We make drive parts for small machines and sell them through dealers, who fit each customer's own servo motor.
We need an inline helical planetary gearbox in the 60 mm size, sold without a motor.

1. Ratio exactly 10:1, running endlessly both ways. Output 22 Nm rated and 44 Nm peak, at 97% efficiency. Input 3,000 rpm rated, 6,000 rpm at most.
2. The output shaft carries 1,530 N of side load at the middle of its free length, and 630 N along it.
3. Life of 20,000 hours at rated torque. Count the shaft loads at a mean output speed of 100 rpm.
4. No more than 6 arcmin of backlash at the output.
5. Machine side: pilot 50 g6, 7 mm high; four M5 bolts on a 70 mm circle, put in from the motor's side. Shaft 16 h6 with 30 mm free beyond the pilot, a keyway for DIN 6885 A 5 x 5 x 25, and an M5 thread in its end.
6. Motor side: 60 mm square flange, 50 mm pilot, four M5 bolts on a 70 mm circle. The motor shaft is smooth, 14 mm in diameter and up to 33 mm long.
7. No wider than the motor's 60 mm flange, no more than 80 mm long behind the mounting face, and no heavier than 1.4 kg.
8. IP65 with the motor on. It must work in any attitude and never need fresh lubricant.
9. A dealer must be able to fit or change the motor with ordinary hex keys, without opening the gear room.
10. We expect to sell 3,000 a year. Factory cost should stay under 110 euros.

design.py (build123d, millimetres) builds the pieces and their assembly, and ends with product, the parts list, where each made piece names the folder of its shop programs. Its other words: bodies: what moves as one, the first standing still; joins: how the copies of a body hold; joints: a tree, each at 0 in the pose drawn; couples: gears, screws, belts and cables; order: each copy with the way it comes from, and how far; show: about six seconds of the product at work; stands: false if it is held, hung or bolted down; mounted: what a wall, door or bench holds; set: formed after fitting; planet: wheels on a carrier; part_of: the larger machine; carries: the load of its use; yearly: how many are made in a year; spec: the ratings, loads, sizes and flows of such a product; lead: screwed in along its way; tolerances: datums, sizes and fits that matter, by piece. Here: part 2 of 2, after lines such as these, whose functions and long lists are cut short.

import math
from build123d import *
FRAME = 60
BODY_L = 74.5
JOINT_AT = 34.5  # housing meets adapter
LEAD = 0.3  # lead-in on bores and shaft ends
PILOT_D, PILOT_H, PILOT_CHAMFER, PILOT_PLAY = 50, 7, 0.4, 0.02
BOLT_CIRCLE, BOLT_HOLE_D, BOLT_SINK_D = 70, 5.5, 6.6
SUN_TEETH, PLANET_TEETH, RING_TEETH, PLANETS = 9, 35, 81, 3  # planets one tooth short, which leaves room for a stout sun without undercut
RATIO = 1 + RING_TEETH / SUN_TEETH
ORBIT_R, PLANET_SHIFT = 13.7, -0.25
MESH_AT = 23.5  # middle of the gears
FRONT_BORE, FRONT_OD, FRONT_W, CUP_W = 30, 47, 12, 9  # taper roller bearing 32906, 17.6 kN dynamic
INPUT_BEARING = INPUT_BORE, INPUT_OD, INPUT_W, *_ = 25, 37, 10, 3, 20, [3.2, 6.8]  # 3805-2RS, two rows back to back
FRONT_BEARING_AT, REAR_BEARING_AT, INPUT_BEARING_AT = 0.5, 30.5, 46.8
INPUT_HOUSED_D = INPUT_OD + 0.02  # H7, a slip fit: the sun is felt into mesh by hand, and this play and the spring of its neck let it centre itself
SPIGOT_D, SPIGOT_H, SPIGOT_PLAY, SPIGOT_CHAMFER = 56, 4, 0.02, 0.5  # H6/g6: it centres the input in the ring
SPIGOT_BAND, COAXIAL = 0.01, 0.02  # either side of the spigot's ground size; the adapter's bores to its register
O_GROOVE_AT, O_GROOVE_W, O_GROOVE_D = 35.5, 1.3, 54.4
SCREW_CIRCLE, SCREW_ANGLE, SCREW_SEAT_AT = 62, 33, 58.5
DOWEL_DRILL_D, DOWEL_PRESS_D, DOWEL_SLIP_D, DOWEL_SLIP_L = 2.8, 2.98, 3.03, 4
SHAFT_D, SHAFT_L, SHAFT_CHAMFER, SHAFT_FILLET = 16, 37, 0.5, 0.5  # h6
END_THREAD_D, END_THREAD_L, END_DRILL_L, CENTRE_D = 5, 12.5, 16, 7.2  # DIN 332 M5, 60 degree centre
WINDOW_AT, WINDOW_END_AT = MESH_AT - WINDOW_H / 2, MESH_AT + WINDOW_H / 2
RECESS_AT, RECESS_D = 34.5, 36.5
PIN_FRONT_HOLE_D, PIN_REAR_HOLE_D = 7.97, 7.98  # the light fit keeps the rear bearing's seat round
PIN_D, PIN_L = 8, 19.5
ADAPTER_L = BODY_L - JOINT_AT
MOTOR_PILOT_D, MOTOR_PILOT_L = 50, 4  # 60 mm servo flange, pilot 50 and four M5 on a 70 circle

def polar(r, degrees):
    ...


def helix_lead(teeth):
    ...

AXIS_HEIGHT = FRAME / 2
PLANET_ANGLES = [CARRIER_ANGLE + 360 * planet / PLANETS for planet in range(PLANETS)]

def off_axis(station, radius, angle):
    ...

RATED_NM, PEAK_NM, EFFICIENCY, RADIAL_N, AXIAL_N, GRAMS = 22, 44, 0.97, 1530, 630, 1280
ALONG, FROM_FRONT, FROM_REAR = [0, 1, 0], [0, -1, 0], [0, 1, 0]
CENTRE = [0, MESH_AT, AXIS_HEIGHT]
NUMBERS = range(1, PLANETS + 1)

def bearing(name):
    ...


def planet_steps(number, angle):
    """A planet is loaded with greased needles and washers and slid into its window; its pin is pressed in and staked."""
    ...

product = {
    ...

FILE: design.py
    "tolerances": {
        "Housing": {"features": [{"at": [(SPIGOT_D - SPIGOT_PLAY) / 2, 0, z], "size": [-SPIGOT_BAND, SPIGOT_BAND]} for z in (O_GROOVE_AT - LEAD, O_GROOVE_AT + O_GROOVE_W + LEAD)]},
        "Adapter": {"datums": [[0, (FRAME + SPIGOT_D) / 4, 0], [SPIGOT_D / 2, 0, SPIGOT_H / 2], [*polar(SCREW_CIRCLE / 2, SCREW_ANGLE), DOWEL_SLIP_L / 2]], "features": [
            {"at": [SPIGOT_D / 2, 0, SPIGOT_H / 2], "size": "H6"},
            {"at": [INPUT_HOUSED_D / 2, 0, INPUT_BEARING_AT + INPUT_W / 2 - JOINT_AT], "position": COAXIAL},
            {"at": [MOTOR_PILOT_D / 2, 0, ADAPTER_L - MOTOR_PILOT_L / 2], "size": "H7", "position": COAXIAL}]},
        "Carrier": {"features": [{"at": [*polar(ORBIT_R, 360 * n / PLANETS), (WINDOW_END_AT + RECESS_AT) / 2], "d": PIN_REAR_HOLE_D, "size": "H6"} for n in NUMBERS]},
        "Planet pin": {"features": [{"at": [PIN_D / 2, 0, PIN_L / 2], "size": "h5"}]},
    },
    "joints": [
        {"name": "input", "type": "hinge", "on": "frame", "moves": "input", "at": [0, INPUT_BEARING_AT + INPUT_W / 2, AXIS_HEIGHT], "axis": ALONG},
        {"name": "output", "type": "hinge", "on": "frame", "moves": "output", "at": [0, FRONT_BEARING_AT + FRONT_W / 2, AXIS_HEIGHT], "axis": ALONG},
        *[{"name": f"planet {n}", "type": "hinge", "on": "output", "moves": f"planet {n}", "at": list(off_axis(MESH_AT, ORBIT_R, angle).position), "axis": ALONG}
          for n, angle in zip(NUMBERS, PLANET_ANGLES)],
    ],
    "couples": [
        {"follows": "output", "drive": "input", "ratio": 1 / RATIO, "between": ["Planet gear-1", "Sun gear-1"], "planet": True},
        *[{"follows": f"planet {n}", "drive": "output", "ratio": -RING_TEETH / PLANET_TEETH, "between": [f"Planet gear-{n}", "Housing-1"], "planet": True} for n in NUMBERS],
    ],
    "order": [
        {"put": ["Housing-1"]},
        {"put": ["Front bearing outer ring-1"], "from": FROM_FRONT, "travel": 25},
        {"group": "carrier", "steps": [
            {"put": ["Carrier-1"]},
            {"put": bearing("Rear bearing"), "from": FROM_FRONT, "travel": 77},
            *[step for n, angle in zip(NUMBERS, PLANET_ANGLES) for step in planet_steps(n, angle)],
            {"put": ["Preload shim-1"], "from": FROM_FRONT, "travel": 55}]},
        # By hand: the planets are felt into the ring, and are 4.7 in mesh before the rear bearing is pushed into its seat
        {"put": ["@carrier"], "from": FROM_REAR, "travel": 80, "lead": -helix_lead(RING_TEETH), "at": CENTRE},
        {"put": ["Front bearing inner ring-1"], "from": FROM_FRONT, "travel": 55},  # pressed on last, with the carrier's lip on an anvil
        {"put": ["Ring nut-1"], "from": FROM_FRONT, "travel": 40},
        {"put": ["Output seal-1"], "from": FROM_FRONT, "travel": 40},  # over a guide sleeve
        {"put": ["O-ring-1"], "from": FROM_REAR, "travel": 10},
        {"put": ["Dowel-1"], "from": FROM_REAR, "travel": 12},
        {"group": "adapter", "steps": [
            {"put": ["Adapter-1"]},
            {"put": ["Input seal-1"], "from": FROM_FRONT, "travel": 15}]},
        # 6 g of grease go in before the adapter, whose screws take 1.5 Nm and locking compound
        {"put": ["@adapter"], "from": FROM_REAR, "travel": 15},
        {"put": [f"Adapter screw-{n}" for n in range(1, 5)], "from": FROM_REAR, "travel": 50},
        {"group": "input", "steps": [
            {"put": ["Input hub-1"]},
            {"put": ["Sun gear-1"], "from": FROM_FRONT, "travel": 10},  # on a mandrel in the motor's bore, which backs the shoulder that stops the sun
            {"put": bearing("Input bearing"), "from": FROM_FRONT, "travel": 45},
            {"put": ["Hub shim-1"], "from": FROM_FRONT, "travel": 35},
            {"put": ["Shaft circlip-1"], "from": FROM_FRONT, "travel": 35}]},
        # By hand too: the bearing slips into the adapter and guides the sun, which is twisted into mesh
        {"put": ["@input"], "from": FROM_REAR, "travel": 65, "lead": helix_lead(SUN_TEETH), "at": CENTRE},
        {"put": ["Bore shim-1"], "from": FROM_REAR, "travel": 22},
        {"put": ["Bore circlip-1"], "from": FROM_REAR, "travel": 22},
        {"put": ["Clamp collar-1"], "from": FROM_REAR, "travel": 20},
        {"put": ["Clamp screw-1"], "from": [0, 0, 1], "travel": 45},  # through the access hole and the sleeve's notch
        {"put": ["Access plug-1"], "from": [0, 0, 1], "travel": 12},
    ],
    "show": [
        {"move": {"input": 360 * RATIO}, "seconds": 4, "steady": True},
        {"move": {"input": 270 * RATIO}, "seconds": 2},
    ],
    "carries": [{"on": ["Carrier-1"], "newtons": RADIAL_N}],
    "stands": False,
    "mounted": ["Housing-1"],
    "part_of": "servo axis",
    "spec": {
        "size": [FRAME, BODY_L + SHAFT_L, FRAME],
        "grams": GRAMS,
        "ip": 65,  # the gear room by itself; the clamp room only with a motor on and its access hole plugged
        "mates": [["Housing-1", f"PCD {BOLT_CIRCLE}"], ["Adapter-1", f"PCD {BOLT_CIRCLE}"], ["Carrier-1", f"M{END_THREAD_D}"]],
        # The motor is the buyer's; "rated" is what it must give for the rated output
        "work": [{"drive": "input", "by": "motor", "out": "output", "travel": 360 / RATIO, "newtons": 1000 * RATED_NM, "rated": round(1000 * RATED_NM / RATIO / EFFICIENCY)}],
        "loads": [
            {"joint": "output", "newton_metres": PEAK_NM},
            {"on": "Carrier-1", "newtons": RADIAL_N, "way": [0, 0, -1], "at": [0, -(SHAFT_L + PILOT_H) / 2, AXIS_HEIGHT]},
            {"on": "Carrier-1", "newtons": AXIAL_N, "way": ALONG, "at": [0, -SHAFT_L, AXIS_HEIGHT]}],
    },
}
